**Kick-off: automatic polishing robot for diamond facets**

Small cutting shops hold each stone against the wheel by hand and lose hours to it. Our dealers ask for a bench robot that stands beside the shop's own cast-iron wheel and polishes one stone unattended. We plan 300 a year. It is a premium tool: accuracy and service come before cost, but cost still counts.

**The work**
- The 8 mains and 16 halves of a crown or pavilion, at facet angles from 25 to 45°. The angle must be settable to 0.1°, by hand if need be. Positions round the stone must come within 0.25°.
- Stones up to 4 g (20 carats). The first holder is for 4 mm stones.
- Pressure on the stone adjustable from 2 to 20 N.
- The stone crosses the wheel by at least 10 mm, 30 times a minute, and can be polished in any direction of its grain.
- The machine notices a finished facet itself.
- The cutter must be able to inspect the facet without unmounting the stone.

**The place**
- The wheel's face lies 27 mm above the bench. One M8 bolt in the bench holds the machine.
- Fixed parts, cables apart, stay within 260 × 200 mm. The stone reaches at least 65 mm past them.
- At most 10 kg, so that one person can move it.
- Oil, iron and diamond dust, eight hours a day.
- 230 V mains through an IEC 60320 C14 inlet; a 50 W supply.

**Safety**
- On a stop command or a mains failure, the stone leaves the wheel by at least 3 mm. The stop must not depend on software.

We have CNC lathes and mills, printers, a sheet-metal shop and an assembly room. Regular suppliers cover castings, mouldings, gears, springs, grinding, coatings, circuit boards and wiring.

---

**What the stone asks for**

The stone is pressed with 20 N. I take 0.3 for friction on the wheel, so it is dragged with 6 N. These forces are small. Play, dust and the cutter's hands will decide more than strength. At 30 strokes a minute, a year of 250 days brings 30 × 60 × 8 × 250 = 3.6 million strokes, so whatever sweeps must roll.

**1. Swing the stone over the wheel**

A straight slide could sweep the stone, but its rails would have to be kept clean beside an oily, dusty wheel. An arm on a column needs only two sealed 6003 bearings. The grain axis stands 131 mm along the arm from the column's axis.

A stepper on the column's axis would be too coarse: one 1.8° step moves the stone 131 × 0.0314 = 4.1 mm. So a crank of 3 mm throw, 51 mm in front of the column's axis, drives a fork.
- The swing is ±3.4°. With 0.4 mm of total play in the fork, at least 13 mm of stroke remains.
- A 5:1 gearbox cuts the largest step at the stone from 0.26 to 0.05 mm.
- The fork's acetal rollers climb a 38 mm post on ball bearings when the arm lifts, so sweep and lift don't disturb each other.

**2. Lift without play**

The carriage rides on the hardened 20 mm sweep shaft. A plain bush 60 mm long with 0.04 mm clearance would let the stone move 0.04 × 131/60 = 0.09 mm. A preloaded die-set ball guide of the same length has no play. A Tr8 × 2 screw motor on the carriage lifts it and holds without current.

The upward stroke is 20 mm because the head turns over for inspection. At a facet angle of 50° and in the worst grain position, a corner of the index motor swings about 128 mm from the turnover axis, some 7 mm below the wheel's face. The full lift clears it by about 13 mm.

**3. Weigh the stone's pressure**

The arm tips on two 624 bearings and rests on a load cell 31 mm from the column's axis. Its weight gives an estimated 17 N at the stone, and a spring under its tail adds 4 N. The cell therefore carries 21 × 131/31 = 89 N, and the fall in its reading is the pressure, magnified 4.2 times. Lowering the carriage sets the pressure. A cell next to the stone would need its wires through the head's rotating joints.

Disc springs over the cell give way under a leaning hand, and the arm then lands on the carriage foot's nose.

**4. Turn the head over for inspection**

The head hangs on a hollow stainless journal in two lined bushes. The cutter turns it 180° by hand. A brass cotter brakes it, and a ball plunger holds its bar against an adjustable stop, 41 mm from the axis.

**5. Grain direct, index by worm**

The grain motor drives its shaft directly through a beam coupling. A ten-way slip ring lets it turn endlessly.

A direct index drive fails: 22.5° is 12.5 full steps, and it lets go without current. A single-start worm with a 40-tooth bronze wheel makes it exactly 500 steps and locks itself.

**6. Set the facet angle near the stone**

The spindle unit hinges 27.5 mm from the stone's tip. From 20 to 50° the tip's height changes by only 1.2 mm. A micrometer pushes it, a spring pulls it back and a screw clamps it. One 0.02 mm division is 0.09° at most. Clamping takes up the hinge's play, and 0.05 mm of it would turn the stone by 0.05/13 = 0.2°. So each hinge plate gets a ground pin that is picked for 0.01 mm of play.

**7. Let the wheel report the finished facet**

A brass ring round the holder touches the wheel when the facet is done and closes a 12 V circuit. Pot and ring are insulated with PEEK, since the pot may reach an estimated 225 °C. The ring is screwed along a 0.5 mm thread for each stone.

**8. Pack the electronics beside the column**

The main board stands over the supply on 40 mm standoffs. Side by side, they would widen the fixed part to about 285 mm. The control panel slopes on top of the housing.

The emergency stop is a latching mushroom button on the housing's front, below the panel. A key under the film doesn't stay down, so the red key is left for everyday stops. The button's body reaches 28 mm deep, and the panel is only 24 mm thick.

The fan draws its air through a foam mat, since iron dust could bridge the 230 V terminals. The mat's cap pulls off for cleaning. If the mat halves the fan's 11 m³/h, all 50 W would warm the air by 50/(1.2 × 1000 × 5.5/3600) = 27 K.

**What each axis needs and has**

| Axis | Needed | Available |
|---|---|---|
| Sweep | 6 N × 131/51 × 3 mm = 0.05 N m | 0.8 N m |
| Lift | about 3.3 kg, 32 N | 100 N |
| Grain | 6 N × 12 mm = 0.07 N m | 0.3 N m |
| Index | 6 N × 8.5 mm = 0.05 N m | 1 N m |

**How the pieces are made at 300 a year**

- **Base, arm, head, yoke, spindle case, console:** milled from 6061 and anodised. Moulds and casting patterns would hardly pay. A steel base of 200 × 140 × 25 mm would add 3.6 kg and bring the machine to 12 kg.
- **Housing:** 1.5 mm DC01, laser cut, bent and powder coated. The sides are welded to the back panel.
- **Column, trunnion, spindle, hinge plate:** 303 stainless, bare where they rub or get oily.
- **Crank, worm, pins, stop and lock screws:** 42CrMo4, turned.
- **Keypad:** one sealed PET film over the switches.
- **Bought:** motors, bearings, ball guide, slip ring, load cell, micrometer head, home switches, supply, inlet, fan with filter, stop button, hinge pin and display.

**Cables**

A 7 mm harness runs behind the column to a small board in the tower. The grain motor's cable hangs in a loop for the turnover. The other head leads pass the journal's 11 mm bore, and those for the spindle unit go on through the slip ring and grain shaft. Leads through the housing's right side and the harness through its back lie in open slots, so they come out with their plugs on.

**Assembly and service**

1. Build the spindle unit and hang it in the yoke.
2. Build the head round the grain shaft and thread the slip ring's leads through its open front.
3. Roll the sweep shaft into the ball guide, then close the carriage with its foot.
4. Fit sweep block, motor, crank and carriage to the column.
5. Fit supply, housing and board to the base, then the column.
6. Hang the arm, add post and tower board, push in the head, and fit brake and stop.
7. Wire up, then close tower and housing.

Two screws free the housing cover. It is lifted over the housing's left side, because the stop button's body stands behind its front. A 200 mm service loop lets it stand beside the machine.

**Check against the brief**

| Target | Verdict |
|---|---|
| 25–45°, to 0.1° | range met: 20–50°; 0.1° to be tested: 0.01 mm of hinge play is 0.01/13 = 0.044°, and with half a division that makes 0.044 + 0.045 = 0.09° |
| Index within 0.25° | missed as modelled: 0.03 mm of gear play at 10 mm radius is 0.17°, and end play in the worm's bearing adds to it. Only 0.014 mm is left for that, less than an ordinary 624 has, so the bearing needs a preload, which isn't in the model yet |
| 4 g stone | missed: the weight is carried, but a 20-carat stone is about 17 mm wide, more than the 14 mm ring. It needs a larger pot and ring, and the room for them beside the wipers has to be worked out |
| 2–20 N | to be tested; the top rests on an estimated 21 N |
| 10 mm stroke, 30 a minute | met: 13 mm, and the crank's 180°/s makes 30 turns a minute |
| Any grain direction | met: endless |
| Finished facet noticed | to be tested |
| Inspection in place | met: the head turns 180°, about 13 mm clear of the wheel |
| M8 bolt, wheel at 27 mm | met; at 25° the tip can still go 0.7 mm lower |
| Fixed part 260 × 200 mm | met: 231 × 175 mm |
| 65 mm reach | met: 77 mm at the worst angle |
| 10 kg | met: an estimated 8.5 kg |
| 230 V, C14, 50 W | met: 24 V × 2.1 A |
| 3 mm clearance on stop or mains failure | to be tested; a 7 mm lift less 3.7 mm of float, with the tip furthest out, leaves 3.3 mm, fed by a capacitor bank |
| Stop without software | mushroom button and latch provided, to be tested |
| Dust, eight hours a day | to be tested, with the filter on the fan's intake |
| Cost | not costed |

**Trade-offs and open points**

- The motors have no encoders, so lost steps show only at the next homing.
- The finest iron dust can pass the foam mat, and a full mat chokes the fan. What settles on the 230 V terminals and how warm the drivers get both have to be tested. Before release the terminals also need a closed cover, which the model lacks.
- Drag can pull the head away from its stop with 0.7 N m. Brake and plunger together hold roughly 1 N m, which needs a test. The head's off-centre weight has to be added to the drag first; if the two come near 1 N m, the plunger must be stronger.

The model doesn't have the larger pot and ring, the preload of the worm's bearing or the terminals' cover yet.

design.py (build123d, millimetres) builds the pieces and their assembly, and ends with product, the parts list, where each made piece names the folder of its shop programs. Its other words: bodies: what moves as one, the first standing still; joins: how the copies of a body hold; joints: a tree, each at 0 in the pose drawn; stops: copies that meet at the end of a range; couples: gears, screws, belts and cables; followers: pushed along until they touch; springs: their two ends; cables: drawn only; order: each copy with the way it comes from, and how far; show: about six seconds of the product at work; stands: false if it is held, hung or bolted down; mounted: what a wall, door or bench holds; pushed: stays until it is moved on; yearly: how many are made in a year; spec: the ratings, loads, sizes and flows of such a product; drives: what moves each axis; tools: tool points with their payload; unit: two parts of one bought reducer or screw. Part 1 of 5:

FILE: design.py
"""Diamond polishing robot: it sweeps, lowers, turns and indexes a stone on a scaife."""

import functools
import math
from typing import NamedTuple

from build123d import *


# Screws and fits
PITCH = {2: 0.4, 2.5: 0.45, 3: 0.5, 4: 0.7, 5: 0.8, 6: 1, 8: 1.25}
CLEARANCE = {2: 2.4, 2.5: 2.9, 3: 3.4, 4: 4.5, 5: 5.5, 8: 9}
COUNTERBORE = {2: 4.2, 2.5: 5, 3: 6, 4: 7.5, 8: 15}
CAP_HEAD = {2: (3.8, 1.5), 2.5: (4.5, 2), 3: (5.5, 2.5), 4: (7, 3)}  # ISO 4762: head, key
BUTTON_HEAD = {2.5: (4.7, 1.35, 1.5), 3: (5.7, 1.65, 2), 4: (7.6, 2.2, 2.5), 6: (10.5, 3.3, 4)}  # ISO 7380: head, height, key
SUNK_HEAD, SUNK_HIGH = 6.72, 1.86  # ISO 10642 M3
LEAD_IN, PRESS, RUN, SLIP, TIGHT, BOND = 0.4, 0.02, 0.04, 0.05, 0.01, 0.03
SMALL_R, MID_R, LARGE_R = 3.2, 4.2, 6.2  # inside corners, for cutters of 6, 8 and 12
EDGE = 0.6  # the chamfer round a top face

# Ball bearings: bore, outside, width
B6003, B6901, B6800, B688, B624 = (17, 35, 10), (12, 24, 6), (10, 19, 5), (8, 16, 5), (4, 13, 5)

# NEMA 17 motors
MOTOR, MOTOR_HOLES, MOTOR_PILOT, MOTOR_SHAFT, SHAFT_LONG, SHAFT_FLAT = 42.3, 31, 22, 5, 24, 2
MOTOR_LONG, MOTOR_FRONT, MOTOR_REAR, MOTOR_CORNER, STATOR_CORNER = 38, 8, 9, 4.5, 6.5
LIFT_MOTOR_LONG, LIFT_SCREW, LIFT_LEAD, LIFT_NUT = 34, (8, 50), 2, (12, 15)
GEARBOX, GEARBOX_SHAFT, GRAIN_SHAFT_LONG = (36, 20), (8, 13), 18
MOTOR_SCREWS = [(i * MOTOR_HOLES / 2, j * MOTOR_HOLES / 2) for i in (-1, 1) for j in (-1, 1)]
LEAD_CAP, LEAD_CAP_SCREWS, LEAD_CAP_BACK, LEAD_CAP_BEVEL = (21, 17, 7.5), [(-7.6, 5.5), (7.6, 5.5)], 1, 2.8
SLEEVE, TIE_WIDE, TIE_THICK, GRAIN_SLEEVE_Y = 6, 4.8, 1.1, 13
SENSOR_D, SENSOR_PITCH, SENSOR_NUT, SENSOR_SHORT, SENSOR_MID, SENSOR_LONG = 5, 0.5, (8, 2.5), 12, 18, 22
SENSOR_GAP, SOFT_GAP = 1, 0.3  # they see steel at 1.5, bronze and aluminium at 0.6; each is screwed in to touch, turned back and locked by its nut

# Base; x and y count from the column's axis
BASE_X, BASE_Y, BASE_T, BASE_R, BASE_TOP, BASE_CUT = (-159, 41), (-108, 32), 25, 8, 28, 15
BOLT_LINE, LEVEL_THREAD, LOCK_DOWN, LOCK_PAD = -97, (10, 1), 12, (3.2, 2)
BENCH_BOLT, LEVEL_KNOB = (-3.5, BOLT_LINE), (13, BOLT_LINE)
# The bench bolt pulls inside the triangle of the feet. At 10 N m it puts 5.7 kN on the levelling screw, 105 MPa under its flat tip.
REAR_FOOT, CORNER_FOOT, BASE_EARTH = (27, 19), (-145, -102), (-120, 23)
COLUMN_GRIP, SUPPLY_GRIP, HOUSING_GRIP = 12, 7, 8.5  # plate left under the screws' heads

# Electronics housing
HOUSING_X, HOUSING_Y, HOUSING_FRONT, SLOPE, SLOPE_END = (-158, -30), (-86, 30), 76, 18, -30
HOUSING_TOP = HOUSING_FRONT + (SLOPE_END - HOUSING_Y[0]) * math.tan(math.radians(SLOPE))
SHEET, BEND_R = 1.5, 1
FLANGE, FLANGE_Y, FLANGE_HOLE, FLANGE_SCREWS_Y, CLINCH_HOLE = 14, (-70, 18), 9, (-58, 6), 4.2
HOUSING_SCREWS = [(x, y) for x in (HOUSING_X[0] + FLANGE_HOLE, HOUSING_X[1] - FLANGE_HOLE) for y in FLANGE_SCREWS_Y]
BACK_Y, BACK_TOP = HOUSING_Y[1] - SHEET, HOUSING_TOP - SHEET - BEND_R - 0.2  # the back panel
LIP, LIP_SCREWS, TAB, TABS_X = 14, [(x, HOUSING_TOP - 8.5) for x in (-130, -58)], 4, (-140, -48)  # what holds the cover
TAB_SLOTS = [(x, HOUSING_Y[0] + 1) for x in TABS_X]
INLET, INLET_CUT = (-123, 63), (47.5, 27.5)  # IEC 60320 C14 with fuse and switch
FAN, FAN_T, FAN_HOLES, FAN_BORE, FAN_HUB, FAN_AT, GRILLE = 40, 10, 32, 37.4, 21, (-73, 58), (3.5, 5, 7)  # grille: slot, pitch, count
FAN_SCREWS = [(FAN_AT[0] + s * FAN_HOLES / 2, FAN_AT[1] + s * FAN_HOLES / 2) for s in (-1, 1)]
FILTER, FILTER_FLANGE = (42.4, 8), 1.5  # cap: side, height; flange: under the fan screws' heads
EMERGENCY_AT, EMERGENCY_HEAD, EMERGENCY_BODY = (-100, 56), (29, 24), (20, 28)  # head: diameter, height; body: diameter, depth from the housing's face
EMERGENCY_THREAD, EMERGENCY_PLATE = 16, (16.2, 34, 1)  # plate: bore, outside, thickness
EARTH_STUD, HARNESS_PORT, RETURN_PORT, SWEEP_PORT = (-145, 30), (-42, 71), (-45, 34), (-77, 18)
STUD_HOLE, HARNESS_HOLE, RETURN_HOLE, LEAD, SLOT_ROOM = 3, (12.7, 11.4), 6.2, 2.5, 0.5  # the harness's hole has two flats
SWEEP_GROMMET, CONSOLE_GROMMET, SENSOR_GROMMET = (10, 7, 14, 2), (20, 15, 25, 2), (5, 3, 8, 1.5)  # hole, bore, outside, flange
VENT, VENT_PITCH, VENT_COUNT, VENT_AT = (4, 30), 8, 11, (-28, 48)
SUPPLY, SUPPLY_AT, SUPPLY_HOLES = (82, 99, 30), (-94, -31), (62, 74)
SUPPLY_SCREWS = [(i * SUPPLY_HOLES[0] / 2, j * SUPPLY_HOLES[1] / 2) for i in (-1, 1) for j in (-1, 1)]
BOARD_T, MAIN_BOARD, MAIN_BOARD_AT, STANDOFF = 1.6, (98, 76), (-94, -43), 40
MAIN_BOARD_HOLES = [(i * (MAIN_BOARD[0] / 2 - 4), j * (MAIN_BOARD[1] / 2 - 4)) for i in (-1, 1) for j in (-1, 1)]

# Console; x counts from its middle, y up the slope from the housing's front edge
CONSOLE_X, CONSOLE_W, CONSOLE_Y, CONSOLE_T, CONSOLE_R = -129.5, 120, (-10, 145), 24, 8
CONSOLE_RIM, CONSOLE_ROOF, BACK_T, BACK_RIM = 4.3, 2.4, 2, 2
KEYPAD_SUNK, OVERLAY_T, OVERLAY_GAP, EMBOSS, PANE, PANE_T = 0.6, 0.254, 0.3, 0.4, (80, 30), 1  # the film is of the stock gauge of 10 mil
KEYPAD_Z = CONSOLE_T - KEYPAD_SUNK
CEILING = KEYPAD_Z - CONSOLE_ROOF
KEY, WIDE_KEY, ARROW_KEY, KEY_R = 13, 27, (14, 5, 10), 1.8
KEY_STEP, KEY_COLUMN, ENTER_Y, START_Y, JOG_X, JOG_Y, ESC_X = 17, 32, 59.5, 7.3, -43.5, (45.5, 60.5), 27
WHITE_KEYS = [(-ESC_X, ENTER_Y + KEY_STEP), (ESC_X, ENTER_Y + KEY_STEP), (0, ENTER_Y), *[(JOG_X, y) for y in JOG_Y],
              (-KEY_COLUMN, START_Y + KEY_STEP), (0, START_Y + KEY_STEP), (0, START_Y)]
RED_KEY, WIDE_KEYS = (KEY_COLUMN, START_Y + KEY_STEP), [(-KEY_COLUMN, START_Y), (KEY_COLUMN, START_Y)]
ARROWS = [Pos(0, ENTER_Y) * Rot(0, 0, a) * Pos(0, KEY_STEP) for a in (0, 90, 180, 270)]
WINDOW, WINDOW_Y, LAMPS, LAMP_WINDOW = (74, 25), 103.5, [(-43.5, 131), (-32, 131)], 6.5
LCD, LCD_HOLES, LCD_BEZEL = (98, 60), (93, 55), (96.8, 39.5, 7.6)  # 2004 module
BACKPACK, BACKPACK_AT = (41.5, 19, 10.5), (-20, 19.8)  # its I2C board, so deep behind the module's face
LCD_SCREWS = [(i * LCD_HOLES[0] / 2, WINDOW_Y + j * LCD_HOLES[1] / 2) for i, j in ((-1, -1), (1, -1), (1, 1))]
SWITCH_HIGH, SWITCH_GAP, KEY_BOARD_X, KEY_BOARD_Y, KEY_BOARD_TAB = 7, 0.4, 50, (1, 70), (39, 82)
KEY_BOARD_TOP = KEYPAD_Z + EMBOSS - SWITCH_GAP - SWITCH_HIGH
KEY_BOARD_SCREWS = [(-15, 33), (15, 33), (-30, 58), (30, 58)]
BACK_SCREWS = [(i * 53.5, y) for i in (-1, 1) for y in (-3.5, 138.5)]
CONSOLE_MOUNTS, CONSOLE_PORT = [(x, y) for x in (-8, 44) for y in (12, 46)], (14, 20)

# Where the cables plug in, on each board
MAIN_PLUGS = {"supply": (16, 32), "sweep motor": (12, -32), "sweep home": (43, -14), "console": (-21.5, -32), "tower": (43, 12), "fan": (43, -24)}
KEY_PLUGS = {"main": (14, 15.5), "emergency stop": (24, 20), "display": (-14, 67), "lamp P": (-45, 36), "lamp R": (-45, 26)}
TOWER_PLUGS = {"harness": (0, -19), "grain motor": (10.5, 3), "index motor": (-1, 3), "shock": (-11.5, 0), "contacts": (10, 13), "grain home": (0, 13), "load cell": (-10, 13),
               "lift motor": (9, 19.5), "lamp": (-1.5, 22.5), "lift home": (-10.5, 22.5)}  # all lie flat; the last three open upward

# Column and sweep; heights count from the bench
COLUMN_D, COLUMN_TOP, COLUMN_SUNK, COLUMN_BORE, COLUMN_PCD, COLUMN_LOW_SEAT = 50, 128, 2, 31, 42.5, 22
COLUMN_FOOT = BASE_TOP - COLUMN_SUNK
COLUMN_SCREWS = [(COLUMN_PCD / 2 * math.cos(math.radians(a)), COLUMN_PCD / 2 * math.sin(math.radians(a))) for a in (45, 135, 225, 315)]
COLUMN_CONE, SHOULDER, SKIRT, SKIRT_GAP = 6, 101, (34.5, 24), 0.5  # the carriage's skirt never leaves the column, whose coned rim pushes a finger out
SHAFT_D, SHAFT_UP, SHAFT_SEATS = 20, 103, SHOULDER - COLUMN_FOOT - COLUMN_LOW_SEAT + B6003[2]
CRANK_Y, BLOCK_W, BLOCK_Y, BLOCK_Z, BLOCK_COVER = -51, 52, (-76.5, -18), (80, 117), (39, 5)
BLOCK_H, BLOCK_SUNK = BLOCK_Z[1] - BLOCK_Z[0], 5
BLOCK_LEVEL, BLOCK_WALL, BLOCK_COVER_SCREWS, BLOCK_BORE = 24.5, 3.5, (10, 27), 22
BLOCK_BOLTS = [(s * 7, BLOCK_LEVEL) for s in (-1, 1)]  # above the gearbox, so that the block comes off with its motor
BLOCK_SIDE_SCREWS, SENSOR_SUNK = [(11, 21.5), (11, 29)], 3
FLANGE_D, FLANGE_T, FLANGE_BOSS, FLANGE_PCD, CRANK_BUSH = 36, 5, (23, 1), 28, (16, 18, 10)
FLANGE_SCREWS = [(FLANGE_PCD / 2 * i, FLANGE_PCD / 2 * j) for i, j in ((1, 0), (0, 1), (-1, 0), (0, -1))]
THROW, CRANK_ANGLE, CRANK_Z, CRANK_DISC = 3, 135, (100.5, 124.8), (20, 1.5)
CRANK_PIN = (THROW * math.cos(math.radians(CRANK_ANGLE)), THROW * math.sin(math.radians(CRANK_ANGLE)))
SWEEP_ANGLE = math.degrees(math.atan2(CRANK_PIN[0], -CRANK_Y - CRANK_PIN[1]))
POST_D, POST_H, POST_LINE, POST_COLLAR, POST_CAP_H = 19, 38, 16, (10.5, 1), 3
PIN_SPIGOT, PIN_TOP = (7, 2.5), POST_COLLAR[1] + POST_H + SLIP  # the cap seats on the pin, and spares the balls
ROLLER_D, ROLLER_Y, FORK_PIN, FORK_Y, FORK_DOWN = 12.5, (-58.5, -41.5), (6, 5), (-62, -13), 4.5
FORK_PLAY = 0.2
FORK_X = (POST_D + ROLLER_D) / 2 + FORK_PLAY

# Carriage and arm; heights count from the deck, the arm's underside
DECK, LIFT_RANGE, FLOAT_RANGE = 143, (-1, 20), 1.5
CARRIAGE, CARRIAGE_LOW, CARRIAGE_TOP, FOOT_T = (-25.5, 24, 24, 29), 20, 65, 12  # left, right, half width, radius
# The lift's guide is a die-set bush with a ball cage. Its 144 balls are preloaded, so that it has no play, and bear about 14 N m against the arm's 2.2.
MAST, GUIDE_BUSH, BALL_CAGE, BUSH_SUNK = 42, (26, 32, 60), 50, 9  # bush: bore, outside, length
CAGE_RELIEF = (27, 2)  # the cage rolls half as far as the lift, and runs out of the bush into the foot: diameter, depth
FOOT_SCREWS = [(x, y) for x in (-21, 20) for y in (-5, 5)]
KEY_DOWN, DOG, KEYWAY_DEEP = 31.5, (3.5, 2.5), 2  # the keyway ends 10 below the balls' track
PIVOT_Z, FLOAT_STOP, TRIM, TRIM_POCKET, TRIM_SPRING = 12, (20.5, 8), (-13, 4), 5, (3, 0.5, 5.5, 6.5)  # spring: outside, wire, fitted, free
LOAD_SPRING, LOAD_SPRING_AT, EAR_DOWN = (4.5, 0.7, 10, 13.6), (-28.3, 9), 1.5  # outside, wire, fitted, free: it adds 4 N to the 17 N of the arm's weight at the stone
CELL_X, CELL, LIFT_SENSOR_Z, LIFT_SENSOR_SUNK = 31, (13, 7), 55, 1
# The arm rests on the cell with 89 N. The disc springs give from 147 N, and at 205 N the arm lands on the shelf's nose.
CELL_BOLT_HEAD, CELL_DISCS, CELL_WASHER, CELL_NUT_Z, NOSE_X, NOSE_DOWN = (7, 2.8), (4.2, 8, 0.4, 5, 2.5), (4.3, 9, 0.8), 23, 34, 0.3  # discs: bore, outside, thickness, count, fitted height
CELL_ROOF = CELL[1] - 1 + CELL_BOLT_HEAD[1] + CELL_DISCS[4] + CELL_WASHER[2]
SHELF, HARNESS_D, TIE_HOLE, SMALL_TIE = 8, 7, (26.8, -6), (2.5, 1)
HARNESS_AT = (CELL_X, SHELF + HARNESS_D / 2 + 0.1)
TOWER_BOARD, TOWER_BOARD_Z, TOWER_BOARD_HOLES, SPACER, BOARD_PAD = (34, 54), 71, [(-11, -12), (11, -12)], 3, (0, 24)
TOWER, DECK_T, COVER_H, COVER_WALL = (-30, 39, 30, 33), 31, 78, 2
WELL, CABLE_ROOM = (-26.5, 27.5, 25, 30), (4.5, 18, 38, 26)  # the cables' room: front, rear, start of its wide part, roof
NOTCH, LEDGE, COVER_SCREWS, LAMP_X = (22, 19.5), 12, [(30, -24.3), (30, 24.3)], 23.5
ARM_FRONT, ARM_END, ARM_R, BOSS_X, BOSS_DOWN, BOSS_STEP, FORK_ARCH = -8, 89, 8, 56, 8, (52, 3), (6.5, -3)
TURN_Y, TURN_Z, JOURNAL_BUSH = 5, 4.5, (15, 17, 10)
COTTER_X, COTTER_UP, COTTER_D, COTTER_NOSE, COTTER_LONG, WAIST = 74, 8.6, 8.5, 1.5, 6, (13.2, 8.2)
COTTER_DISCS = (3.2, 8, 0.5, 3, 1.65)
GREASE_Z, OIL_HOLE = -0.5, (73.5, -4.5)
STOP_PIN_R, STOP_PIN_ANGLE = 12, 135
STRAP_X, STRAP_T, STRAP_END, STRAP_SCREWS_Y, LUG_SCREW_Y, STOP_Y = 77, 8, 41, (-1, 22), 37, 46
STRAP_MID, LUG, LUG_LOCK, LUG_LEG = (STRAP_X + ARM_END) / 2, (11, 21.5, 20), 4, (14, 14, 36)  # leg: width, top and foot below the strap
DETENT, DETENT_BODY, DETENT_BALL, DETENT_STROKE, DETENT_GAP, BAR_RAMPS = (45, -6.6), (8, 16), 4.5, 1.5, 0.3, (1.2, 1.5)
ARM_SLEEVE, YOKE_SLEEVE, ARM_PORT = (6.2, 12, 8), (6, 8, 4), (47, 14)  # sleeves: bore, outside, length
SHOCK, SHOCK_AT, SHOCK_SCREWS = (8, 21, 12), (-5.5, 19), 11

# Head; x and y count from the grain axis, heights from its underside
GRAIN_AT, HEAD_Z, HEAD_X, HEAD_Y, HEAD_H, HEAD_NOTCH = (131, 12), 123, (-30, 24), (-32, 24), 75, (-23, 10)
HEAD_TURN = (TURN_Y - GRAIN_AT[1], DECK + TURN_Z - HEAD_Z)
COLLAR_D, COLLAR_X, COLLAR_LINE, COLLAR_PCD, JOURNAL_END, JOURNAL_BORE = 32, 90.5, 2.5, 23, 52.5, 11  # the bore passes a 4-way PH plug
COLLAR_T, COLLAR_GRIP = GRAIN_AT[0] + HEAD_X[0] - COLLAR_X, 6.5
COLLAR_SCREWS = [(COLLAR_PCD / 2 * i, COLLAR_PCD / 2 * j) for i, j in ((1, 0), (0, 1), (-1, 0), (0, -1))]
FACE_PLATE_T, FACE_PLATE_H, HEAD_MID = 3, 58, sum(HEAD_X) / 2
FACE_SCREWS, STAY_SCREWS = [(HEAD_MID + i * 22.5, z) for i in (-1, 1) for z in (4.3, 53.7)], (14.5, 41)
TOP_T, TOP_RIGHT, TOP_SCREWS = 10, 19, [(7.5, -27.5), (-26, 5)]
ROOM, ROOM_BACK, UPPER_SEAT, TOP_BORE = (-19.5, 20, 8, 44), 18.5, 46, 27
STAY, STAY_Z, SLIP_RING, SLIP_RING_Z, STAY_PIN_Z = (14, 8), (10, 46), (33, 20), (16, 21, 42), 28
LEAD_SLOT, LEAD_SLOT_W = (9.5, 13), 5  # in the open, between the lower bearing and the rotor's end face
COUPLING, COUPLING_Z, COUPLING_SCREWS, PLUG_SUNK, STUB = (19, 25), 57.5, (4, 19), 2.5, (8, 56.5, 66.5)
GRAIN_FLANGE, GRAIN_BORE, GRAIN_SENSOR = (28, 4), 7, (-15, -15)
YOKE_SCREWS = [(i * 7, j * 8) for i in (-1, 1) for j in (-1, 1)]
STOP_BAR, STOP_BAR_Z, STOP_BAR_SCREWS = (-53, 20, 14), (14, 22), (-17, 15)

# Yoke and spindle unit; both count from the stone's tip, the spindle unit along its own axis
STONE_Z, GRAIN_ANGLE, FACET, FACET_RANGE = 27, 3, 45, (20, 50)
YOKE_X, YOKE_TOP, YOKE_UNDER, LEG_X, YOKE_HALF, YOKE_REAR = (-10, 13), 86, 61, 3, 11, 29
YOKE_POST, LOCK_LUG, FLAG_Z, YOKE_WINDOW = (8, 58), (24, 41), 76, 10
CASE_X, CASE_HALF, CASE_Z, CAP_T, HUMP, HUMP_Z = 20, 18, (30, 75), 6, 25, (41, 68)
CAP_SCREWS = [(i * 15.5, j * 14) for i in (-1, 1) for j in (-1, 1)]
PRONG, HINGE, PRONG_REAR, ANVIL, HINGE_SCREWS = (12, 21), (16.5, 22), 27, 13, [(-14.5, 36.5), (14.5, 36.5)]
HINGE_R = (PRONG[1] - PRONG[0]) / 2
MIKE_AT, MIKE_ANGLE, MIKE_STEM, MIKE_SPINDLE, MIKE_SLEEVE, THIMBLE, MIKE_PITCH = (12, 43.6), 8, (9.5, 9), 5, (11, 14), (12.5, 17), 0.5
LOCK_ANGLE, LOCK_Y, BOSS_ROUND = 25, 23, 25  # the boss stays round so far past the prong's flank
MODULE, TEETH, WORM_PITCH_D, WORM_Z, BACKLASH = 0.5, 40, 9, 48.5, 0.02
WORM_X, WORM_LEAD = (MODULE * TEETH + WORM_PITCH_D) / 2, math.pi * MODULE
HELIX = math.degrees(math.atan(MODULE / WORM_PITCH_D))
WORM_HUB, WORM_THREAD, WORM_NECK, WORM_SEAT, WORM_SCREW_Y, WORM_BORE = (11, -17, -9), 5.5, 7.4, CASE_HALF - B624[2], -11.5, 12
WORM_TAIL, KEEPER_R, KEEPER_WASHER = (CASE_HALF - 0.2, CASE_HALF + 3), 9, (3.2, 7, 0.5)  # nut and washers hold its bearing both ways
WHEEL_W, WHEEL_HUB, WHEEL_BORE, WHEEL_ROOM = 5, (18, 13), 12, 22
HUB_FLAT, HUB_Z, HUB_SCREW_Z = (1, 6.4), 55.5, 61
SPINDLE_Z, SPINDLE_SEATS, SPINDLE_BORE, NOSE_BORE, WAVE = (25.5, 84.5), (34, 73), 5, (7, 11.5), 0.8
PLATE_T, PLATE_SCREWS, PLATE_DOWEL, CASE_POST = 4, [(-2.5, 70), (-12, 61.5)], (-8, 70.5), (0, 65)
PILOT_SEAT = 2.5  # depth of the index motor's seat, whose floor shuts the worm's chamber against dust
KNOB, KNOB_SPIGOT, KNOB_GROOVE = (14, 9.5), (7, 6), (5.2, -3.1, -0.5)
POT, POT_MOUTH, POT_COLLAR, POT_SHANK, POT_KEY, STONE_D = 6, (4.8, 3.2, 1.2), (14, 19, 22.5), 5, (2.5, 4, 5), 4  # mouth: outside, height, depth; key: pin, length, radius
POT_KEY_ROOM = 0.1  # the key bears on its slot's flanks only, so that every pot fits
HOT_PRESS = 0.05  # the ring's insulator stays tight on the hot pot
# The ring's edge meets the scaife at z = 1.8 for a facet of 20 degrees and at 6 for one of 50; the wiper stays on its land all that way.
RING, RING_EDGE, RING_CONE, RING_THREAD, RING_RUN, RING_LOCK = (14, 5.1, 14.6), 10, 3, (9, 0.5), (6, 17.5), (13, 2)
WIPERS, WIPER, BLOCK_FACE, STUD_Z = (10, 20.7), (2.5, 10), -8, 4.5
SPRING_POST, ANGLE_SPRING = (8.5, 7), (7, 0.9, 30)  # post: to its head, to the hook; spring: outside, wire, free length

UP, DOWN, RIGHT, LEFT, BACK, FRONT = (0, 0, 1), (0, 0, -1), (1, 0, 0), (-1, 0, 0), (0, 1, 0), (0, -1, 0)
LOW = (Align.CENTER, Align.CENTER, Align.MIN)


def polar(r, degrees, about=(0, 0)):
    return about[0] + r * math.cos(math.radians(degrees)), about[1] + r * math.sin(math.radians(degrees))


def leaning(x, z):
    """A point of the spindle unit, seen from the yoke."""
    return polar(z, 90 + FACET, polar(x, FACET))


def slanted(degrees):
    """The way that rises to the right at this angle."""
    return math.cos(math.radians(degrees)), 0, math.sin(math.radians(degrees))


HINGE_AT = leaning(*HINGE)


def mike_reach(turn):
    """Where the centre of the micrometer's ball lies along its axis, when the spindle unit is turned upright by this angle."""
    nx, nz = polar(1, -turn)
    ax, az = polar(1, MIKE_ANGLE)
    face = -ANVIL - HINGE_AT[0] + MIKE_SPINDLE / 2
    return (face - nx * (MIKE_AT[0] - HINGE_AT[0]) - nz * (MIKE_AT[1] - HINGE_AT[1])) / (nx * ax + nz * az)


# Features that many pieces share. A piece keeps a list of its holes and its turned outline, which the shop's programs read.
class Bore(NamedTuple):
    kind: str  # drill, through, flat, ream, bore, tap or sink
    at: tuple
    way: tuple
    d: float
    depth: float
    drilled: float = 0  # of a blind tapped or reamed hole
    lead: float = 0
    pitch: float = 0


class Notes:
    holes, outside, inside = [], [], []


def piece(build):
    """Builds a piece once, and notes its holes and outline on the function."""
    @functools.wraps(build)
    @functools.cache
    def make():
        Notes.holes, Notes.outside, Notes.inside = [], [], []
        part = build()
        make.holes, make.outside, make.inside = Notes.holes, Notes.outside, Notes.inside
        return part
    return make


def along(at, way, x_dir=None):
    """The place of something whose z runs this way."""
    return Plane(origin=at, z_dir=way, x_dir=x_dir).location


def across(y):
    """A sketch plane with x to the right and z up; a positive extrusion comes toward the front."""
    return Plane.XZ.offset(-y)


def span(x0, x1, y0, y1, r=0, mode=Mode.ADD):
    """A rectangle by its sides."""
    with Locations(((x0 + x1) / 2, (y0 + y1) / 2)):
        RectangleRounded(x1 - x0, y1 - y0, r, mode=mode) if r else Rectangle(x1 - x0, y1 - y0, mode=mode)


def slab(x0, x1, y0, y1, z0, z1, mode=Mode.ADD):
    """A box by its faces."""
    with Locations(((x0 + x1) / 2, (y0 + y1) / 2, (z0 + z1) / 2)):
        Box(abs(x1 - x0), abs(y1 - y0), abs(z1 - z0), mode=mode)


def round_off(sketch, corners, r):
    """Rounds the corners of a sketch that lie nearest these points."""
    fillet([min(sketch.vertices(), key=lambda v: math.dist((v.X, v.Y), c)) for c in corners], r)


def half_section(points):
    """The sketch of a round piece, from its (radius, z) corners."""
    with BuildSketch(Plane.XZ) as section:
        Polygon(*[p for p, q in zip(points, [None, *points]) if p != q], align=None)
    return section.sketch


def steps(rows, sign):
    """(radius, z) corners from rows (diameter, from, to, chamfer at from, chamfer at to)."""
    points = []
    for d, z0, z1, *edges in rows:
        a, b = (*edges, 0, 0)[:2]
        points += [(d / 2 - sign * a, z0), (d / 2, z0 + a), (d / 2, z1 - b), (d / 2 - sign * b, z1)]
    return [p for p, q in zip(points, [None, *points]) if p != q]


def turned(outside, inside=()):
    """Revolves a stepped outside, and a stepped bore that goes right through."""
    Notes.outside, Notes.inside = steps(outside, 1), steps(inside, -1)
    core = Notes.inside[::-1] or [(0, Notes.outside[-1][1]), (0, Notes.outside[0][1])]
    revolve(half_section(Notes.outside + core), Axis.Z)


def sink(kind, spots, way, d, depth, drilled=0, lead=0, pitch=0):
    core = {"tap": d - pitch, "ream": d - 0.2}.get(kind, d) / 2
    wall = [(d / 2 + lead, -0.01), (d / 2 + lead, 0), (d / 2, lead), (d / 2, depth)] if kind != "sink" else [(d / 2, -0.01), (d / 2, 0), (d / 2 - depth, depth)]
    floor = [(core, depth), (core, drilled)] if drilled else []
    point = max(depth, drilled) + (0.3 * 2 * core if kind == "drill" or kind == "tap" and drilled else 0)
    with BuildPart(mode=Mode.PRIVATE) as cutter:
        revolve(half_section([(0, -0.01), *wall, *floor, (0, point)]), Axis.Z)
    add([along(at, way) * cutter.part for at in spots], mode=Mode.SUBTRACT)
    Notes.holes += [Bore(kind, tuple(at), tuple(way), d, depth, drilled, lead, pitch) for at in spots]


def drill(spots, way, d, depth, through=True, lead=0):
    sink("through" if through else "drill", spots, way, d, depth, lead=lead)


def spot_face(spots, way, d, depth, lead=0):
    sink("flat", spots, way, d, depth, lead=lead)


def ream(spots, way, d, depth, through=False):
    sink("ream", spots, way, d, depth, 0 if through else depth + 0.6, LEAD_IN)


def seat(spots, way, d, depth):
    """A bored seat with a flat shoulder."""
    sink("bore", spots, way, d, depth, lead=LEAD_IN)


def lead_in(spots, way, d):
    """The chamfer at the far end of a bore."""
    sink("sink", spots, way, d + 2 * LEAD_IN, LEAD_IN)


def tap(spots, way, m, depth, through=False, pitch=None):
    pitch = pitch or PITCH[m]
    sink("tap", spots, way, m, depth, 0 if through else depth + 3 * pitch, pitch=pitch)


def sensor_hole(at, way, depth):
    tap([at], way, SENSOR_D, depth, through=True, pitch=SENSOR_PITCH)


def break_top(part):
    """Chamfers the outer edge of the top face."""
    chamfer(part.faces().sort_by(Axis.Z)[-1].outer_wire().edges(), EDGE)


def screw_hole(spots, way, m, depth, sunk=0):
    """A clearance hole, counterbored if sunk is given."""
    if sunk:
        spot_face(spots, way, COUNTERBORE[m], sunk)
    drill(spots, way, CLEARANCE[m], depth)


def countersink(spots, way, depth):
    drill(spots, way, CLEARANCE[3], depth)
    sink("sink", spots, way, SUNK_HEAD, (SUNK_HEAD - CLEARANCE[3]) / 2)


def on(points, z, about=(0, 0)):
    return [(about[0] + x, about[1] + y, z) for x, y in points]


def facing(points, y):
    return [(x, y, z) for x, z in points]


def plan(left, right, half, r, mode=Mode.ADD):
    """The tower's plan: square toward the arm, and round about the column at its tail."""
    with BuildSketch(mode=Mode.PRIVATE) as shape:
        Circle(r)
        span(0, right, -half, half)
        span(left, right, -half, half, mode=Mode.INTERSECT)
    add(shape.sketch, mode=mode)


def tail_corners(left, _, half, r):
    return [p for s in (-1, 1) for p in ((left, s * math.sqrt(r * r - left * left)), (-math.sqrt(r * r - half * half), s * half))]


def octagon(side, corner, mode=Mode.ADD):
    a, b = side / 2, side / 2 - corner
    Polygon((a, -b), (a, b), (b, a), (-b, a), (-a, b), (-a, -b), (-b, -a), (b, -a), align=None, mode=mode)


# Base and housing
@piece
def make_base_plate():
    with BuildPart() as base:
        with BuildSketch() as outline:
            span(*BASE_X, *BASE_Y)
            chamfer(outline.vertices().sort_by(lambda v: v.X + v.Y)[-1], BASE_CUT)
            round_off(outline, [(BASE_X[0], BASE_Y[0]), (BASE_X[1], BASE_Y[0]), (BASE_X[0], BASE_Y[1])], BASE_R)
        extrude(amount=-BASE_T)
        break_top(base)
        screw_hole(on([BENCH_BOLT], 0), DOWN, 8, BASE_T, sunk=9)  # M8 bench bolt
        for at, (m, pitch) in ((LEVEL_KNOB, LEVEL_THREAD), (REAR_FOOT, (6, 1))):
            spot_face(on([at], -BASE_T), UP, m + 0.6, 8)
            tap(on([at], 0), DOWN, m, BASE_T - 8, through=True, pitch=pitch)
        foot = BUTTON_HEAD[6][1] - BASE_TOP
        spot_face(on([CORNER_FOOT], -BASE_T), UP, 11, foot + BASE_T)
        tap(on([CORNER_FOOT], foot), UP, 6, 14)
        tap([(LEVEL_KNOB[0], BASE_Y[0], -LOCK_DOWN)], BACK, 4, LEVEL_KNOB[1] - BASE_Y[0] - LEVEL_THREAD[0] / 2 + 1.5, through=True)
        with BuildSketch():  # slots for the cover's tabs
            with Locations(*TAB_SLOTS):
                SlotOverall(TAB + 3, 2.2)
        extrude(amount=-TAB - 1, mode=Mode.SUBTRACT)
        seat([(0, 0, 0)], DOWN, COLUMN_D, COLUMN_SUNK)
        tap([*on(MAIN_BOARD_HOLES, 0, MAIN_BOARD_AT), *on([BASE_EARTH], 0)], DOWN, 3, 8)
        screw_hole(on(COLUMN_SCREWS, -BASE_T), UP, 4, BASE_T - COLUMN_SUNK, sunk=BASE_T - COLUMN_SUNK - COLUMN_GRIP)
        screw_hole(on(SUPPLY_SCREWS, -BASE_T, SUPPLY_AT), UP, 3, BASE_T, sunk=BASE_T - SUPPLY_GRIP)
        screw_hole(on(HOUSING_SCREWS, -BASE_T), UP, 3, BASE_T, sunk=BASE_T - HOUSING_GRIP)
    return base.part


@piece
def make_levelling_screw():
    with BuildPart() as screw:
        turned([(LEVEL_THREAD[0], 0, 28.5, 0.8), (8.5, 28.5, 31), (10, 31, 34, 0.4), (15, 34, 42.5, 0.5, 0.5)])
        drill([(0, 0, 42.5)], DOWN, 4, 2.5, through=False)
    return screw.part


@piece
def make_lock_screw():
    with BuildPart() as screw:
        turned([(4, 0, 9, 0.6), (3, 9, 11), (5, 11, 13), (7.5, 13, 19, 0.4, 0.4)])
    return screw.part


@piece
def make_lock_pad():
    """Soft, so that the lock screw spares the levelling screw's thread."""
    with BuildPart() as pad:
        turned([(LOCK_PAD[0], 0, LOCK_PAD[1], 0.2, 0.2)])
    return pad.part


def housing_outline(inset, foot):
    """The housing seen from its side, as (y, z), so far inside its skin."""
    lean = inset * math.tan(math.radians(SLOPE / 2))
    knee = inset * math.tan(math.radians(45 - SLOPE / 2))
    corners = [(HOUSING_Y[0] + inset, HOUSING_FRONT - knee), (SLOPE_END + lean, HOUSING_TOP - inset), (HOUSING_Y[1] - inset, HOUSING_TOP - inset)]
    with BuildSketch(mode=Mode.PRIVATE) as outline:
        Polygon((HOUSING_Y[1] - inset, foot), *corners[::-1], (HOUSING_Y[0] + inset, foot), align=None)
        round_off(outline, corners, BEND_R + SHEET - inset)
    return outline.sketch


SLOPE_PLANE = Plane(Pos(CONSOLE_X, HOUSING_Y[0], HOUSING_FRONT) * Rot(SLOPE, 0, 0))


@piece
def make_housing_cover():
    """Carries the console and the emergency stop. Without its two screws it lifts out of the base and goes off over the left side, and all wiring lies open."""
    with BuildPart() as cover:
        with BuildSketch(Plane.YZ.offset(HOUSING_X[0])):
            add(housing_outline(0, 0))
            add(housing_outline(SHEET, -1), mode=Mode.SUBTRACT)
            span(0, HOUSING_Y[1] + 1, -1, HOUSING_TOP - LIP, mode=Mode.SUBTRACT)
        extrude(amount=HOUSING_X[1] - HOUSING_X[0])
        for x in TABS_X:
            slab(x - TAB / 2, x + TAB / 2, HOUSING_Y[0], HOUSING_Y[0] + SHEET, -TAB, 0)
        with BuildSketch(across(HOUSING_Y[0] + SHEET)):  # for the emergency stop
            with Locations(EMERGENCY_AT):
                Circle(EMERGENCY_PLATE[0] / 2)
        extrude(amount=SHEET, mode=Mode.SUBTRACT)
        with BuildSketch(SLOPE_PLANE):
            with Locations(*CONSOLE_MOUNTS):
                Circle(CLEARANCE[3] / 2)
            with Locations(CONSOLE_PORT):  # passes the console cable's plug
                Circle(CONSOLE_GROMMET[0] / 2)
        extrude(amount=-SHEET, mode=Mode.SUBTRACT)
        with BuildSketch(across(HOUSING_Y[1])):
            with Locations(*LIP_SCREWS):
                Circle(CLEARANCE[3] / 2)
        extrude(amount=SHEET, mode=Mode.SUBTRACT)
    return cover.part


@piece
def make_back_panel():
    """Lies flat: y is the housing's height. It is welded between the two sides."""
    slot, pitch, count = GRILLE
    with BuildPart() as panel:
        with BuildSketch():
            span(HOUSING_X[0] + SHEET, HOUSING_X[1] - SHEET, 0, BACK_TOP)
        extrude(amount=SHEET)
        with BuildSketch():
            with Locations(HARNESS_PORT):
                Circle(HARNESS_HOLE[0] / 2)
                Rectangle(*HARNESS_HOLE, mode=Mode.INTERSECT)
                Rectangle(HARNESS_D + SLOT_ROOM, BACK_TOP, align=(Align.CENTER, Align.MIN))  # the harness is laid in with its plugs on
            with Locations(INLET):
                RectangleRounded(*INLET_CUT, 1)
            for x in [pitch * (k - (count - 1) / 2) for k in range(count)]:
                with Locations((FAN_AT[0] + x, FAN_AT[1])):
                    SlotOverall(2 * math.sqrt((FAN_BORE / 2) ** 2 - x * x), slot, rotation=90)
            for spots, d in (([RETURN_PORT], RETURN_HOLE), ([EARTH_STUD], STUD_HOLE), (FAN_SCREWS, CLEARANCE[3]), (LIP_SCREWS, CLINCH_HOLE)):
                with Locations(*spots):
                    Circle(d / 2)
        extrude(amount=SHEET, mode=Mode.SUBTRACT)
    return panel.part


def side_panel(inward):
    """A side of the housing with its foot flange; the outer face lies on x = 0."""
    bend = BEND_R + SHEET
    with BuildPart(mode=Mode.PRIVATE) as side:
        with BuildSketch(Plane.YZ):
            add(housing_outline(SHEET, 0))
            span(FLANGE_Y[0] - SHEET, FLANGE_Y[1] + SHEET, -1, bend + 1, mode=Mode.SUBTRACT)  # bend relief
            span(*FLANGE_Y, bend, bend + 2)
        extrude(amount=inward * SHEET)
        with BuildSketch(across(FLANGE_Y[1])):
            with Locations((inward * bend, bend)):
                Circle(bend)
                Circle(BEND_R, mode=Mode.SUBTRACT)
            span(*sorted((0, inward * bend)), 0, bend, mode=Mode.INTERSECT)
            span(*sorted((inward * bend, inward * FLANGE)), 0, SHEET)
        extrude(amount=FLANGE_Y[1] - FLANGE_Y[0])
        with Locations(*[(inward * FLANGE_HOLE, y, 0) for y in FLANGE_SCREWS_Y]):
            Cylinder(CLINCH_HOLE / 2, SHEET, align=LOW, mode=Mode.SUBTRACT)
    return side.part


SENSOR_PORT = (CRANK_Y, BLOCK_Z[0] + BLOCK_LEVEL - BASE_TOP)


@piece
def make_left_side():
    with BuildPart() as side:
        add(side_panel(1))
        with BuildSketch(Plane.YZ):  # vents
            with Locations(VENT_AT), GridLocations(VENT_PITCH, 0, VENT_COUNT, 1):
                SlotOverall(VENT[1], VENT[0], rotation=90)
        extrude(amount=SHEET, mode=Mode.SUBTRACT)
    return side.part


@piece
def make_right_side():
    with BuildPart() as side:
        add(side_panel(-1))
        with BuildSketch(Plane.YZ):  # each lead is laid in by a slot, which the cover closes
            with Locations(SWEEP_PORT):
                Circle(SWEEP_GROMMET[0] / 2)
                Rectangle(20, SLEEVE + SLOT_ROOM, align=(Align.MAX, Align.CENTER))
            with Locations(SENSOR_PORT):
                Circle(SENSOR_GROMMET[0] / 2)
                Rectangle(LEAD + SLOT_ROOM, 20, align=(Align.CENTER, Align.MIN))
        extrude(amount=-SHEET, mode=Mode.SUBTRACT)
    return side.part


def make_main_board():
    with BuildPart() as board:
        with BuildSketch():
            RectangleRounded(*MAIN_BOARD, 2)
            with Locations(*MAIN_BOARD_HOLES):
                Circle(1.6, mode=Mode.SUBTRACT)
        extrude(amount=BOARD_T)
    return board.part


# Console
def console_plan(inset, r, mode=Mode.ADD):
    span(inset - CONSOLE_W / 2, CONSOLE_W / 2 - inset, CONSOLE_Y[0] + inset, CONSOLE_Y[1] - inset, r, mode)


def arrow():
    foot, tip, high = ARROW_KEY
    with BuildSketch(mode=Mode.PRIVATE) as key:
        Polygon((-foot / 2, -high / 2), (foot / 2, -high / 2), (tip / 2, high / 2), (-tip / 2, high / 2), align=None)
        fillet(key.vertices(), 1)
    return key.sketch


@piece
def make_console_case():
    room = KEY / 2 + 1.5
    with BuildPart() as case:
        with BuildSketch():
            console_plan(0, CONSOLE_R)
        extrude(amount=CONSOLE_T)
        break_top(case)
        with BuildSketch(Plane.XY.offset(KEYPAD_Z)):
            console_plan(CONSOLE_RIM, MID_R)
        extrude(amount=CONSOLE_T, mode=Mode.SUBTRACT)
        with BuildSketch(Plane.XY.offset(KEYPAD_Z)):  # rebate for the pane
            with Locations((0, WINDOW_Y)):
                RectangleRounded(PANE[0] + 0.6, PANE[1] + 0.6, 2.2)
        extrude(amount=-PANE_T, mode=Mode.SUBTRACT)
        with BuildSketch():  # rebate for the back
            console_plan(BACK_RIM, CONSOLE_R - BACK_RIM)
        extrude(amount=BACK_T, mode=Mode.SUBTRACT)
        with BuildSketch() as hollow:
            console_plan(BACK_RIM + 1.5, 0)
            corners = [(math.copysign(CONSOLE_W / 2 - BACK_RIM - 1.5, x), y + math.copysign(3, y)) for x, y in BACK_SCREWS]
            with Locations(*corners):
                Rectangle(13, 13, mode=Mode.SUBTRACT)
            fillet(hollow.vertices(), SMALL_R)
        extrude(amount=CEILING, mode=Mode.SUBTRACT)
        with BuildSketch(Plane.XY.offset(CEILING)):  # for the display; the top one runs into the corner
            with Locations(*LCD_SCREWS[:2]):
                Circle(2.75)
            (x, y), far = LCD_SCREWS[2], (CONSOLE_W / 2 - BACK_RIM - 1.5, CONSOLE_Y[1] - BACK_RIM - 1.5)
            outline = [(x - 2.75, y - 2.75), (far[0], y - 2.75), (x - 2.75, far[1])]
            with BuildSketch(mode=Mode.PRIVATE) as pad:
                Polygon(outline[0], outline[1], (far[0], y - 9), (far[0] + 1, y - 9), (far[0] + 1, far[1] + 1), (x - 9, far[1] + 1), (x - 9, far[1]), outline[2], align=None)
                round_off(pad, outline, SMALL_R)
            add(pad.sketch)
        extrude(amount=-LCD_BEZEL[2])
        with Locations(*on(KEY_BOARD_SCREWS, KEY_BOARD_TOP)):
            Cylinder(3, CEILING - KEY_BOARD_TOP, align=LOW)
        with BuildSketch(Plane.XY.offset(CEILING)):
            with Locations((0, WINDOW_Y)):
                RectangleRounded(WINDOW[0] + 2, WINDOW[1] + 1, 2.2)
            # Openings in which the overlay gives under the keys
            span(-KEY_STEP - room + 1, KEY_STEP + room - 1, ENTER_Y - room, ENTER_Y + room, 2.2)
            span(-room, room, ENTER_Y - KEY_STEP - room + 1, ENTER_Y + KEY_STEP + room - 1, 2.2)
            span(JOG_X - room, JOG_X + room, JOG_Y[0] - room, JOG_Y[1] + room, 2.2)
            with Locations(*WHITE_KEYS[:2], *WHITE_KEYS[5:], RED_KEY):
                RectangleRounded(2 * room, 2 * room, 2.2)
            with Locations(*WIDE_KEYS):
                RectangleRounded(WIDE_KEY + 3, 2 * room, 2.2)
        extrude(amount=CONSOLE_ROOF, mode=Mode.SUBTRACT)
        drill(on(LAMPS, KEYPAD_Z), DOWN, 3.1, CONSOLE_ROOF)
        tap(on(BACK_SCREWS, BACK_T), UP, 3, 7)
        tap(on(LCD_SCREWS, CEILING - LCD_BEZEL[2]), UP, 2.5, 5.5)
        tap(on(KEY_BOARD_SCREWS, KEY_BOARD_TOP), UP, 3, KEYPAD_Z - KEY_BOARD_TOP, through=True)
    return case.part


@piece
def make_console_back():
    with BuildPart() as back:
        with BuildSketch():
            console_plan(BACK_RIM + 0.3, CONSOLE_R - BACK_RIM)
            with Locations(*CONSOLE_MOUNTS):
                Circle(CLINCH_HOLE / 2, mode=Mode.SUBTRACT)
            with Locations(CONSOLE_PORT):
                Circle(CONSOLE_GROMMET[2] / 2 + 1, mode=Mode.SUBTRACT)
            with Locations(*BACK_SCREWS):
                Circle(CLEARANCE[3] / 2, mode=Mode.SUBTRACT)
        extrude(amount=BACK_T)
    return back.part


def key_pads():
    """The fields that are embossed in the overlay: keys, and the dots over the two lamps."""
    with BuildSketch(mode=Mode.PRIVATE) as pads:
        with Locations(*WHITE_KEYS, RED_KEY):
            RectangleRounded(KEY, KEY, KEY_R)
        with Locations(*WIDE_KEYS):
            RectangleRounded(WIDE_KEY, KEY, KEY_R)
        add([place * arrow() for place in ARROWS])
        with Locations(*LAMPS):
            Circle(LAMP_WINDOW / 2)
    return pads.sketch


@piece
def make_keypad_overlay():
    """One sealed film of clear polyester over the tact switches and the rim of the pane. Its back is printed dark, but for the dots through which the lamps shine."""
    with BuildPart() as film:
        with BuildSketch():
            console_plan(CONSOLE_RIM + OVERLAY_GAP, MID_R)
            with Locations((0, WINDOW_Y)):
                RectangleRounded(*WINDOW, 1.2, mode=Mode.SUBTRACT)
        extrude(amount=OVERLAY_T)
        extrude(Pos(0, 0, OVERLAY_T) * key_pads(), amount=EMBOSS, taper=45)
        extrude(key_pads(), amount=EMBOSS, taper=45, mode=Mode.SUBTRACT)
    return film.part


def make_display_pane():
    with BuildPart() as pane:
        with BuildSketch():
            RectangleRounded(*PANE, 2)
        extrude(amount=PANE_T)
    return pane.part


def make_key_board():
    with BuildPart() as board:
        with BuildSketch() as outline:
            span(-KEY_BOARD_X, KEY_BOARD_X, *KEY_BOARD_Y)
            span(-KEY_BOARD_TAB[0], KEY_BOARD_TAB[0], KEY_BOARD_Y[0], KEY_BOARD_TAB[1])
            fillet(outline.vertices(), 1)
            with Locations(*KEY_BOARD_SCREWS):
                Circle(1.6, mode=Mode.SUBTRACT)
        extrude(amount=BOARD_T)
    return board.part


# Column and sweep drive
@piece
def make_column():
    high, shoulder, seat_d = COLUMN_TOP - COLUMN_FOOT, SHOULDER - COLUMN_FOOT, B6003[1] - TIGHT
    with BuildPart() as column:
        turned([(COLUMN_D - RUN, 0, high, 0.5, COLUMN_CONE)],
               [(seat_d, 0, COLUMN_LOW_SEAT, 0.5), (COLUMN_BORE, COLUMN_LOW_SEAT, shoulder - B6003[2]), (seat_d, shoulder - B6003[2], shoulder, 0, (SKIRT[0] - seat_d) / 2 + SKIRT_GAP),
                (SKIRT[0] + 2 * SKIRT_GAP, shoulder, high, 0, 0.5)])
        tap(on(COLUMN_SCREWS, 0), UP, 4, 10)
        spot_face([(x, -COLUMN_D / 2, BLOCK_Z[0] + z - COLUMN_FOOT) for x, z in BLOCK_BOLTS], BACK, CLEARANCE[4], 2)
        tap([(x, 2 - COLUMN_D / 2, BLOCK_Z[0] + z - COLUMN_FOOT) for x, z in BLOCK_BOLTS], BACK, 4, (COLUMN_D - SKIRT[0]) / 2 + 1, through=True)
    return column.part


KEYWAY = [DECK - KEY_DOWN - SHOULDER + end for end in (LIFT_RANGE[0] + SLIP, LIFT_RANGE[1] - SLIP)]
SHAFT_THREAD = (-SHAFT_SEATS - 7, -SHAFT_SEATS - 1)


@piece
def make_sweep_shaft():
    """The ball cage rolls on its hard, unbroken upper end; z = 0 is the shoulder on the upper bearing."""
    with BuildPart() as shaft:
        turned([(B6003[0], SHAFT_THREAD[0], SHAFT_THREAD[1], 0.8), (15.4, SHAFT_THREAD[1], SHAFT_THREAD[1] + 2), (B6003[0], SHAFT_THREAD[1] + 2, 0, 0.4), (SHAFT_D, 0, SHAFT_UP, 0.3, 1)])
        drill([(0, 0, SHAFT_UP)], DOWN, LIFT_SCREW[0] + 1, LIFT_SCREW[1] - 2, through=False)
        seat([(0, 0, SHAFT_UP)], DOWN, LIFT_NUT[0] - 2 * PRESS, LIFT_NUT[1])
        with BuildSketch(across(SHAFT_D / 2)):
            SlotCenterPoint((0, sum(KEYWAY) / 2), (0, KEYWAY[1]), DOG[0] + 2 * SLIP)
        extrude(amount=KEYWAY_DEEP, mode=Mode.SUBTRACT)
    return shaft.part

@piece
def make_sweep_block():
    """The origin lies on the crank's axis, on the face that carries the motor."""
    front, rear = BLOCK_Y[0] - CRANK_Y, BLOCK_Y[1] - CRANK_Y
    recess, saddle = front + BLOCK_COVER[1], -CRANK_Y - COLUMN_D / 2
    with BuildPart() as block:
        with BuildSketch():
            span(-BLOCK_W / 2, BLOCK_W / 2, front, rear)
            with Locations((0, -CRANK_Y)):
                Circle((COLUMN_D - RUN) / 2, mode=Mode.SUBTRACT)
            span(-BLOCK_COVER[0] / 2, BLOCK_COVER[0] / 2, front - 1, recess, mode=Mode.SUBTRACT)
        extrude(amount=BLOCK_H)
        seat([(0, 0, 0)], UP, GEARBOX[0], GEARBOX[1] + 0.2)
        seat([(0, 0, GEARBOX[1] + 0.2)], UP, BLOCK_BORE, BLOCK_H - GEARBOX[1])
        lead_in([(0, 0, BLOCK_H)], DOWN, BLOCK_BORE)
        screw_hole(on(MOTOR_SCREWS, BLOCK_H), DOWN, 3, BLOCK_H, sunk=BLOCK_SUNK)
        tap(on(FLANGE_SCREWS, BLOCK_H), DOWN, 3, 6.5)
        screw_hole(facing(BLOCK_BOLTS, recess), BACK, 4, saddle - recess + 2, sunk=saddle - BLOCK_WALL - recess)
        drill([(0, recess, BLOCK_LEVEL)], BACK, 4, -recess - BLOCK_BORE / 2 + 1)  # to reach the crank's set screw
        for side in (-1, 1):
            screw_hole([(side * BLOCK_W / 2, front + BLOCK_COVER[1] / 2, z) for z in BLOCK_COVER_SCREWS], (-side, 0, 0), 2.5, (BLOCK_W - BLOCK_COVER[0]) / 2)
        spot_face([(-BLOCK_W / 2, 0, BLOCK_LEVEL)], RIGHT, 12, SENSOR_SUNK)
        sensor_hole((SENSOR_SUNK - BLOCK_W / 2, 0, BLOCK_LEVEL), RIGHT, BLOCK_W / 2 - SENSOR_SUNK - 9)
        tap([(BLOCK_W / 2, y, z) for y, z in BLOCK_SIDE_SCREWS], LEFT, 3, 7)
    return block.part


@piece
def make_block_cover():
    half = BLOCK_COVER[0] / 2 - SLIP
    with BuildPart() as cover:
        slab(-half, half, 0, BLOCK_COVER[1], 0, BLOCK_H)
        for side in (-1, 1):
            tap([(side * half, BLOCK_COVER[1] / 2, z) for z in BLOCK_COVER_SCREWS], (-side, 0, 0), 2.5, 6.5)
    return cover.part


FLANGE_TOP = FLANGE_T + FLANGE_BOSS[1]


@piece
def make_crank_flange():
    low = FLANGE_TOP - CRANK_BUSH[2]
    with BuildPart() as flange:
        turned([(BLOCK_BORE - RUN, low, 0, LEAD_IN), (FLANGE_D, 0, FLANGE_T, 0, 0.5), (FLANGE_BOSS[0] - 2, FLANGE_T, FLANGE_TOP, 0, 0.3)],
               [(CRANK_BUSH[1], low, FLANGE_TOP, LEAD_IN, 0.3)])
        screw_hole(on(FLANGE_SCREWS, FLANGE_T), DOWN, 3, FLANGE_T, sunk=2.5)
    return flange.part


CRANK_H, CRANK_SCREW_Z = CRANK_Z[1] - CRANK_Z[0], BLOCK_Z[0] + BLOCK_LEVEL - CRANK_Z[0]


@piece
def make_crank():
    hub = CRANK_BUSH[0] - RUN
    with BuildPart() as crank:
        turned([(hub, 0, CRANK_H - CRANK_DISC[1], 0.5), (CRANK_DISC[0], CRANK_H - CRANK_DISC[1], CRANK_H, 0, 0.3)])
        ream([(0, 0, 0)], UP, GEARBOX_SHAFT[0], GEARBOX_SHAFT[1])
        spot_face(on([CRANK_PIN], CRANK_H), DOWN, PIN_SPIGOT[0], PIN_SPIGOT[1] + 0.5, LEAD_IN)
        tap(on([CRANK_PIN], CRANK_H - PIN_SPIGOT[1] - 0.5), DOWN, 4, 6.2)
        slab(-hub, hub, -hub, 1 - hub / 2, 0, 2 * CRANK_SCREW_Z, mode=Mode.SUBTRACT)  # flat for the home switch
        tap([(0, 1 - hub / 2, CRANK_SCREW_Z)], BACK, 3, 4, through=True)
    return crank.part


@piece
def make_crank_pin():
    """Slips through its bearings and into the crank; the post's screw goes right through it."""
    with BuildPart() as pin:
        turned([(PIN_SPIGOT[0] - PRESS, -PIN_SPIGOT[1], 0, LEAD_IN), (POST_COLLAR[0], 0, POST_COLLAR[1]), (B688[0] - BOND, POST_COLLAR[1], PIN_TOP, 0, LEAD_IN)], [(4.2, -PIN_SPIGOT[1], PIN_TOP)])
    return pin.part


@piece
def make_post_sleeve():
    with BuildPart() as sleeve:
        turned([(POST_D, 0, POST_LINE - 0.25, 0.3), (POST_D - 0.4, POST_LINE - 0.25, POST_LINE + 0.25), (POST_D, POST_LINE + 0.25, POST_H, 0, 0.4)],
               [(B688[1] - TIGHT, 0, B688[2], 0.3), (14, B688[2], POST_H - B688[2]), (B688[1] - TIGHT, POST_H - B688[2], POST_H, 0, 0.3)])
    return sleeve.part


@piece
def make_post_cap():
    with BuildPart() as cap:
        turned([(POST_COLLAR[0], 0, POST_CAP_H, 0, 1.4)], [(CLEARANCE[4], 0, POST_CAP_H)])
    return cap.part


FORK_LONG, ROLLER_FROM, ROLLER_LONG = FORK_Y[1] - FORK_Y[0], FORK_Y[1] - ROLLER_Y[1], ROLLER_Y[1] - ROLLER_Y[0]
CLIP_FROM = ROLLER_FROM + ROLLER_LONG + 0.2


@piece
def make_fork_pin():
    """z runs forward from the end that is pressed into the carriage's foot."""
    journal = FORK_PIN[1] - RUN
    with BuildPart() as pin:
        turned([(FORK_PIN[0] + PRESS, 0, ROLLER_FROM - 0.1, LEAD_IN), (journal, ROLLER_FROM - 0.1, CLIP_FROM), (4, CLIP_FROM, CLIP_FROM + 0.75),  # groove to DIN 6799 4
                (journal, CLIP_FROM + 0.75, FORK_LONG, 0, LEAD_IN)])
    return pin.part


@piece
def make_fork_roller():
    with BuildPart() as roller:
        turned([(ROLLER_D, 0, ROLLER_LONG, 0.5, 0.5)], [(FORK_PIN[1], 0, ROLLER_LONG)])
    return roller.part


# Carriage and arm
FLOAT_PLAY = math.hypot(FLOAT_STOP[0], FLOAT_STOP[1] - PIVOT_Z) * math.radians(FLOAT_RANGE)


@piece
def make_carriage():
    left, _, half, _ = CARRIAGE
    with BuildPart() as carriage:
        with BuildSketch():
            plan(*CARRIAGE)
        extrude(amount=CARRIAGE_LOW)
        with BuildSketch():
            octagon(MAST, MOTOR_CORNER)
        extrude(amount=CARRIAGE_TOP)
        seat([(0, 0, 0)], UP, GUIDE_BUSH[1], GUIDE_BUSH[2] - BUSH_SUNK)
        sink("bore", [(0, 0, GUIDE_BUSH[2] - BUSH_SUNK)], UP, MOTOR_PILOT, CARRIAGE_TOP - GUIDE_BUSH[2] + BUSH_SUNK + 0.2)  # in line with the bush's seat
        lead_in([(0, 0, CARRIAGE_TOP)], DOWN, MOTOR_PILOT)
        spot_face(on(MOTOR_SCREWS, 0), UP, COUNTERBORE[3], CARRIAGE_TOP - 36)
        drill(on(MOTOR_SCREWS, CARRIAGE_TOP), DOWN, CLEARANCE[3], 36)
        tap(on(FOOT_SCREWS, 0), UP, 3, 8)
        for side in (-1, 1):
            seat([(0, side * half, PIVOT_Z)], (0, -side, 0), B624[1] - TIGHT, B624[2])
            spot_face([(0, side * half, PIVOT_Z)], (0, -side, 0), 10, B624[2] + 0.8)
        with BuildSketch(across(-half)):  # its end stops the arm's float
            SlotCenterPoint((FLOAT_STOP[0], 0), (FLOAT_STOP[0], FLOAT_STOP[1] + FLOAT_PLAY - 0.5), 5)
        extrude(amount=-3.5, mode=Mode.SUBTRACT)
        spot_face([(left, *TRIM)], RIGHT, TRIM_SPRING[0] + 0.5, TRIM_POCKET)
        spot_face([(-MAST / 2, 0, LIFT_SENSOR_Z)], RIGHT, 12, LIFT_SENSOR_SUNK)
        sensor_hole((LIFT_SENSOR_SUNK - MAST / 2, 0, LIFT_SENSOR_Z), RIGHT, MAST / 2 - LIFT_SENSOR_SUNK - 9)
        tap([(MAST / 2, y, TOWER_BOARD_Z + z) for y, z in TOWER_BOARD_HOLES], LEFT, 3, 6)
    return carriage.part


@piece
def make_carriage_foot():
    """Holds the guide bush in, and carries the fork, the load cell on its shelf and the load spring in its ear. Its skirt holds the key, and keeps dust and fingers out."""
    half = CARRIAGE[2]
    with BuildPart() as foot:
        with BuildSketch():
            plan(*CARRIAGE)
            SlotCenterPoint((NOSE_X / 2, 0), (NOSE_X, 0), 2 * SHELF)
            SlotCenterPoint((LOAD_SPRING_AT[0] + 5, LOAD_SPRING_AT[1]), LOAD_SPRING_AT, LOAD_SPRING[0] + 3.5)
            offset(amount=SMALL_R)
            offset(amount=-SMALL_R)
        extrude(amount=-FOOT_T)
        with Locations((0, 0, -FOOT_T - SKIRT[1])):
            Cylinder(SKIRT[0] / 2, SKIRT[1], align=LOW)
        chamfer(foot.edges().group_by(Axis.Z)[0], EDGE)
        slab(CELL_X + CELL[0] / 2 + 0.5, NOSE_X + SHELF, -SHELF, SHELF, -NOSE_DOWN, 0, mode=Mode.SUBTRACT)  # the arm's overload stop
        slab(CARRIAGE[0] - 10, CARRIAGE[0], -half, half, -EAR_DOWN, 0, mode=Mode.SUBTRACT)
        spot_face(on([LOAD_SPRING_AT], -EAR_DOWN), DOWN, LOAD_SPRING[0] + 0.5, LOAD_SPRING[2] - EAR_DOWN)
        drill(facing([TIE_HOLE], SHELF + 1.5), FRONT, 3.2, 2 * SHELF + 3)
        seat([(0, 0, 0)], DOWN, GUIDE_BUSH[1], BUSH_SUNK)
        spot_face([(0, 0, -BUSH_SUNK)], DOWN, *CAGE_RELIEF)
        drill([(0, 0, 0)], DOWN, SHAFT_D + 1, FOOT_T + SKIRT[1])
        seat([(CELL_X, 0, 0)], DOWN, CELL[0] + 0.1, 1)
        screw_hole(on(FOOT_SCREWS, -FOOT_T), UP, 3, FOOT_T, sunk=3.2)
        ream([(x, -half, -FORK_DOWN) for x in (-FORK_X, FORK_X)], BACK, FORK_PIN[0], half + FORK_Y[1])
        tap([(0, SKIRT[0] / 2, -KEY_DOWN)], FRONT, 5, SKIRT[0] / 2 - 9.5, through=True)
    return foot.part


STOP_GROOVE = (STOP_PIN_ANGLE - 180, STOP_PIN_ANGLE + 5)
STRAP_SEAT = DECK_T - STRAP_T
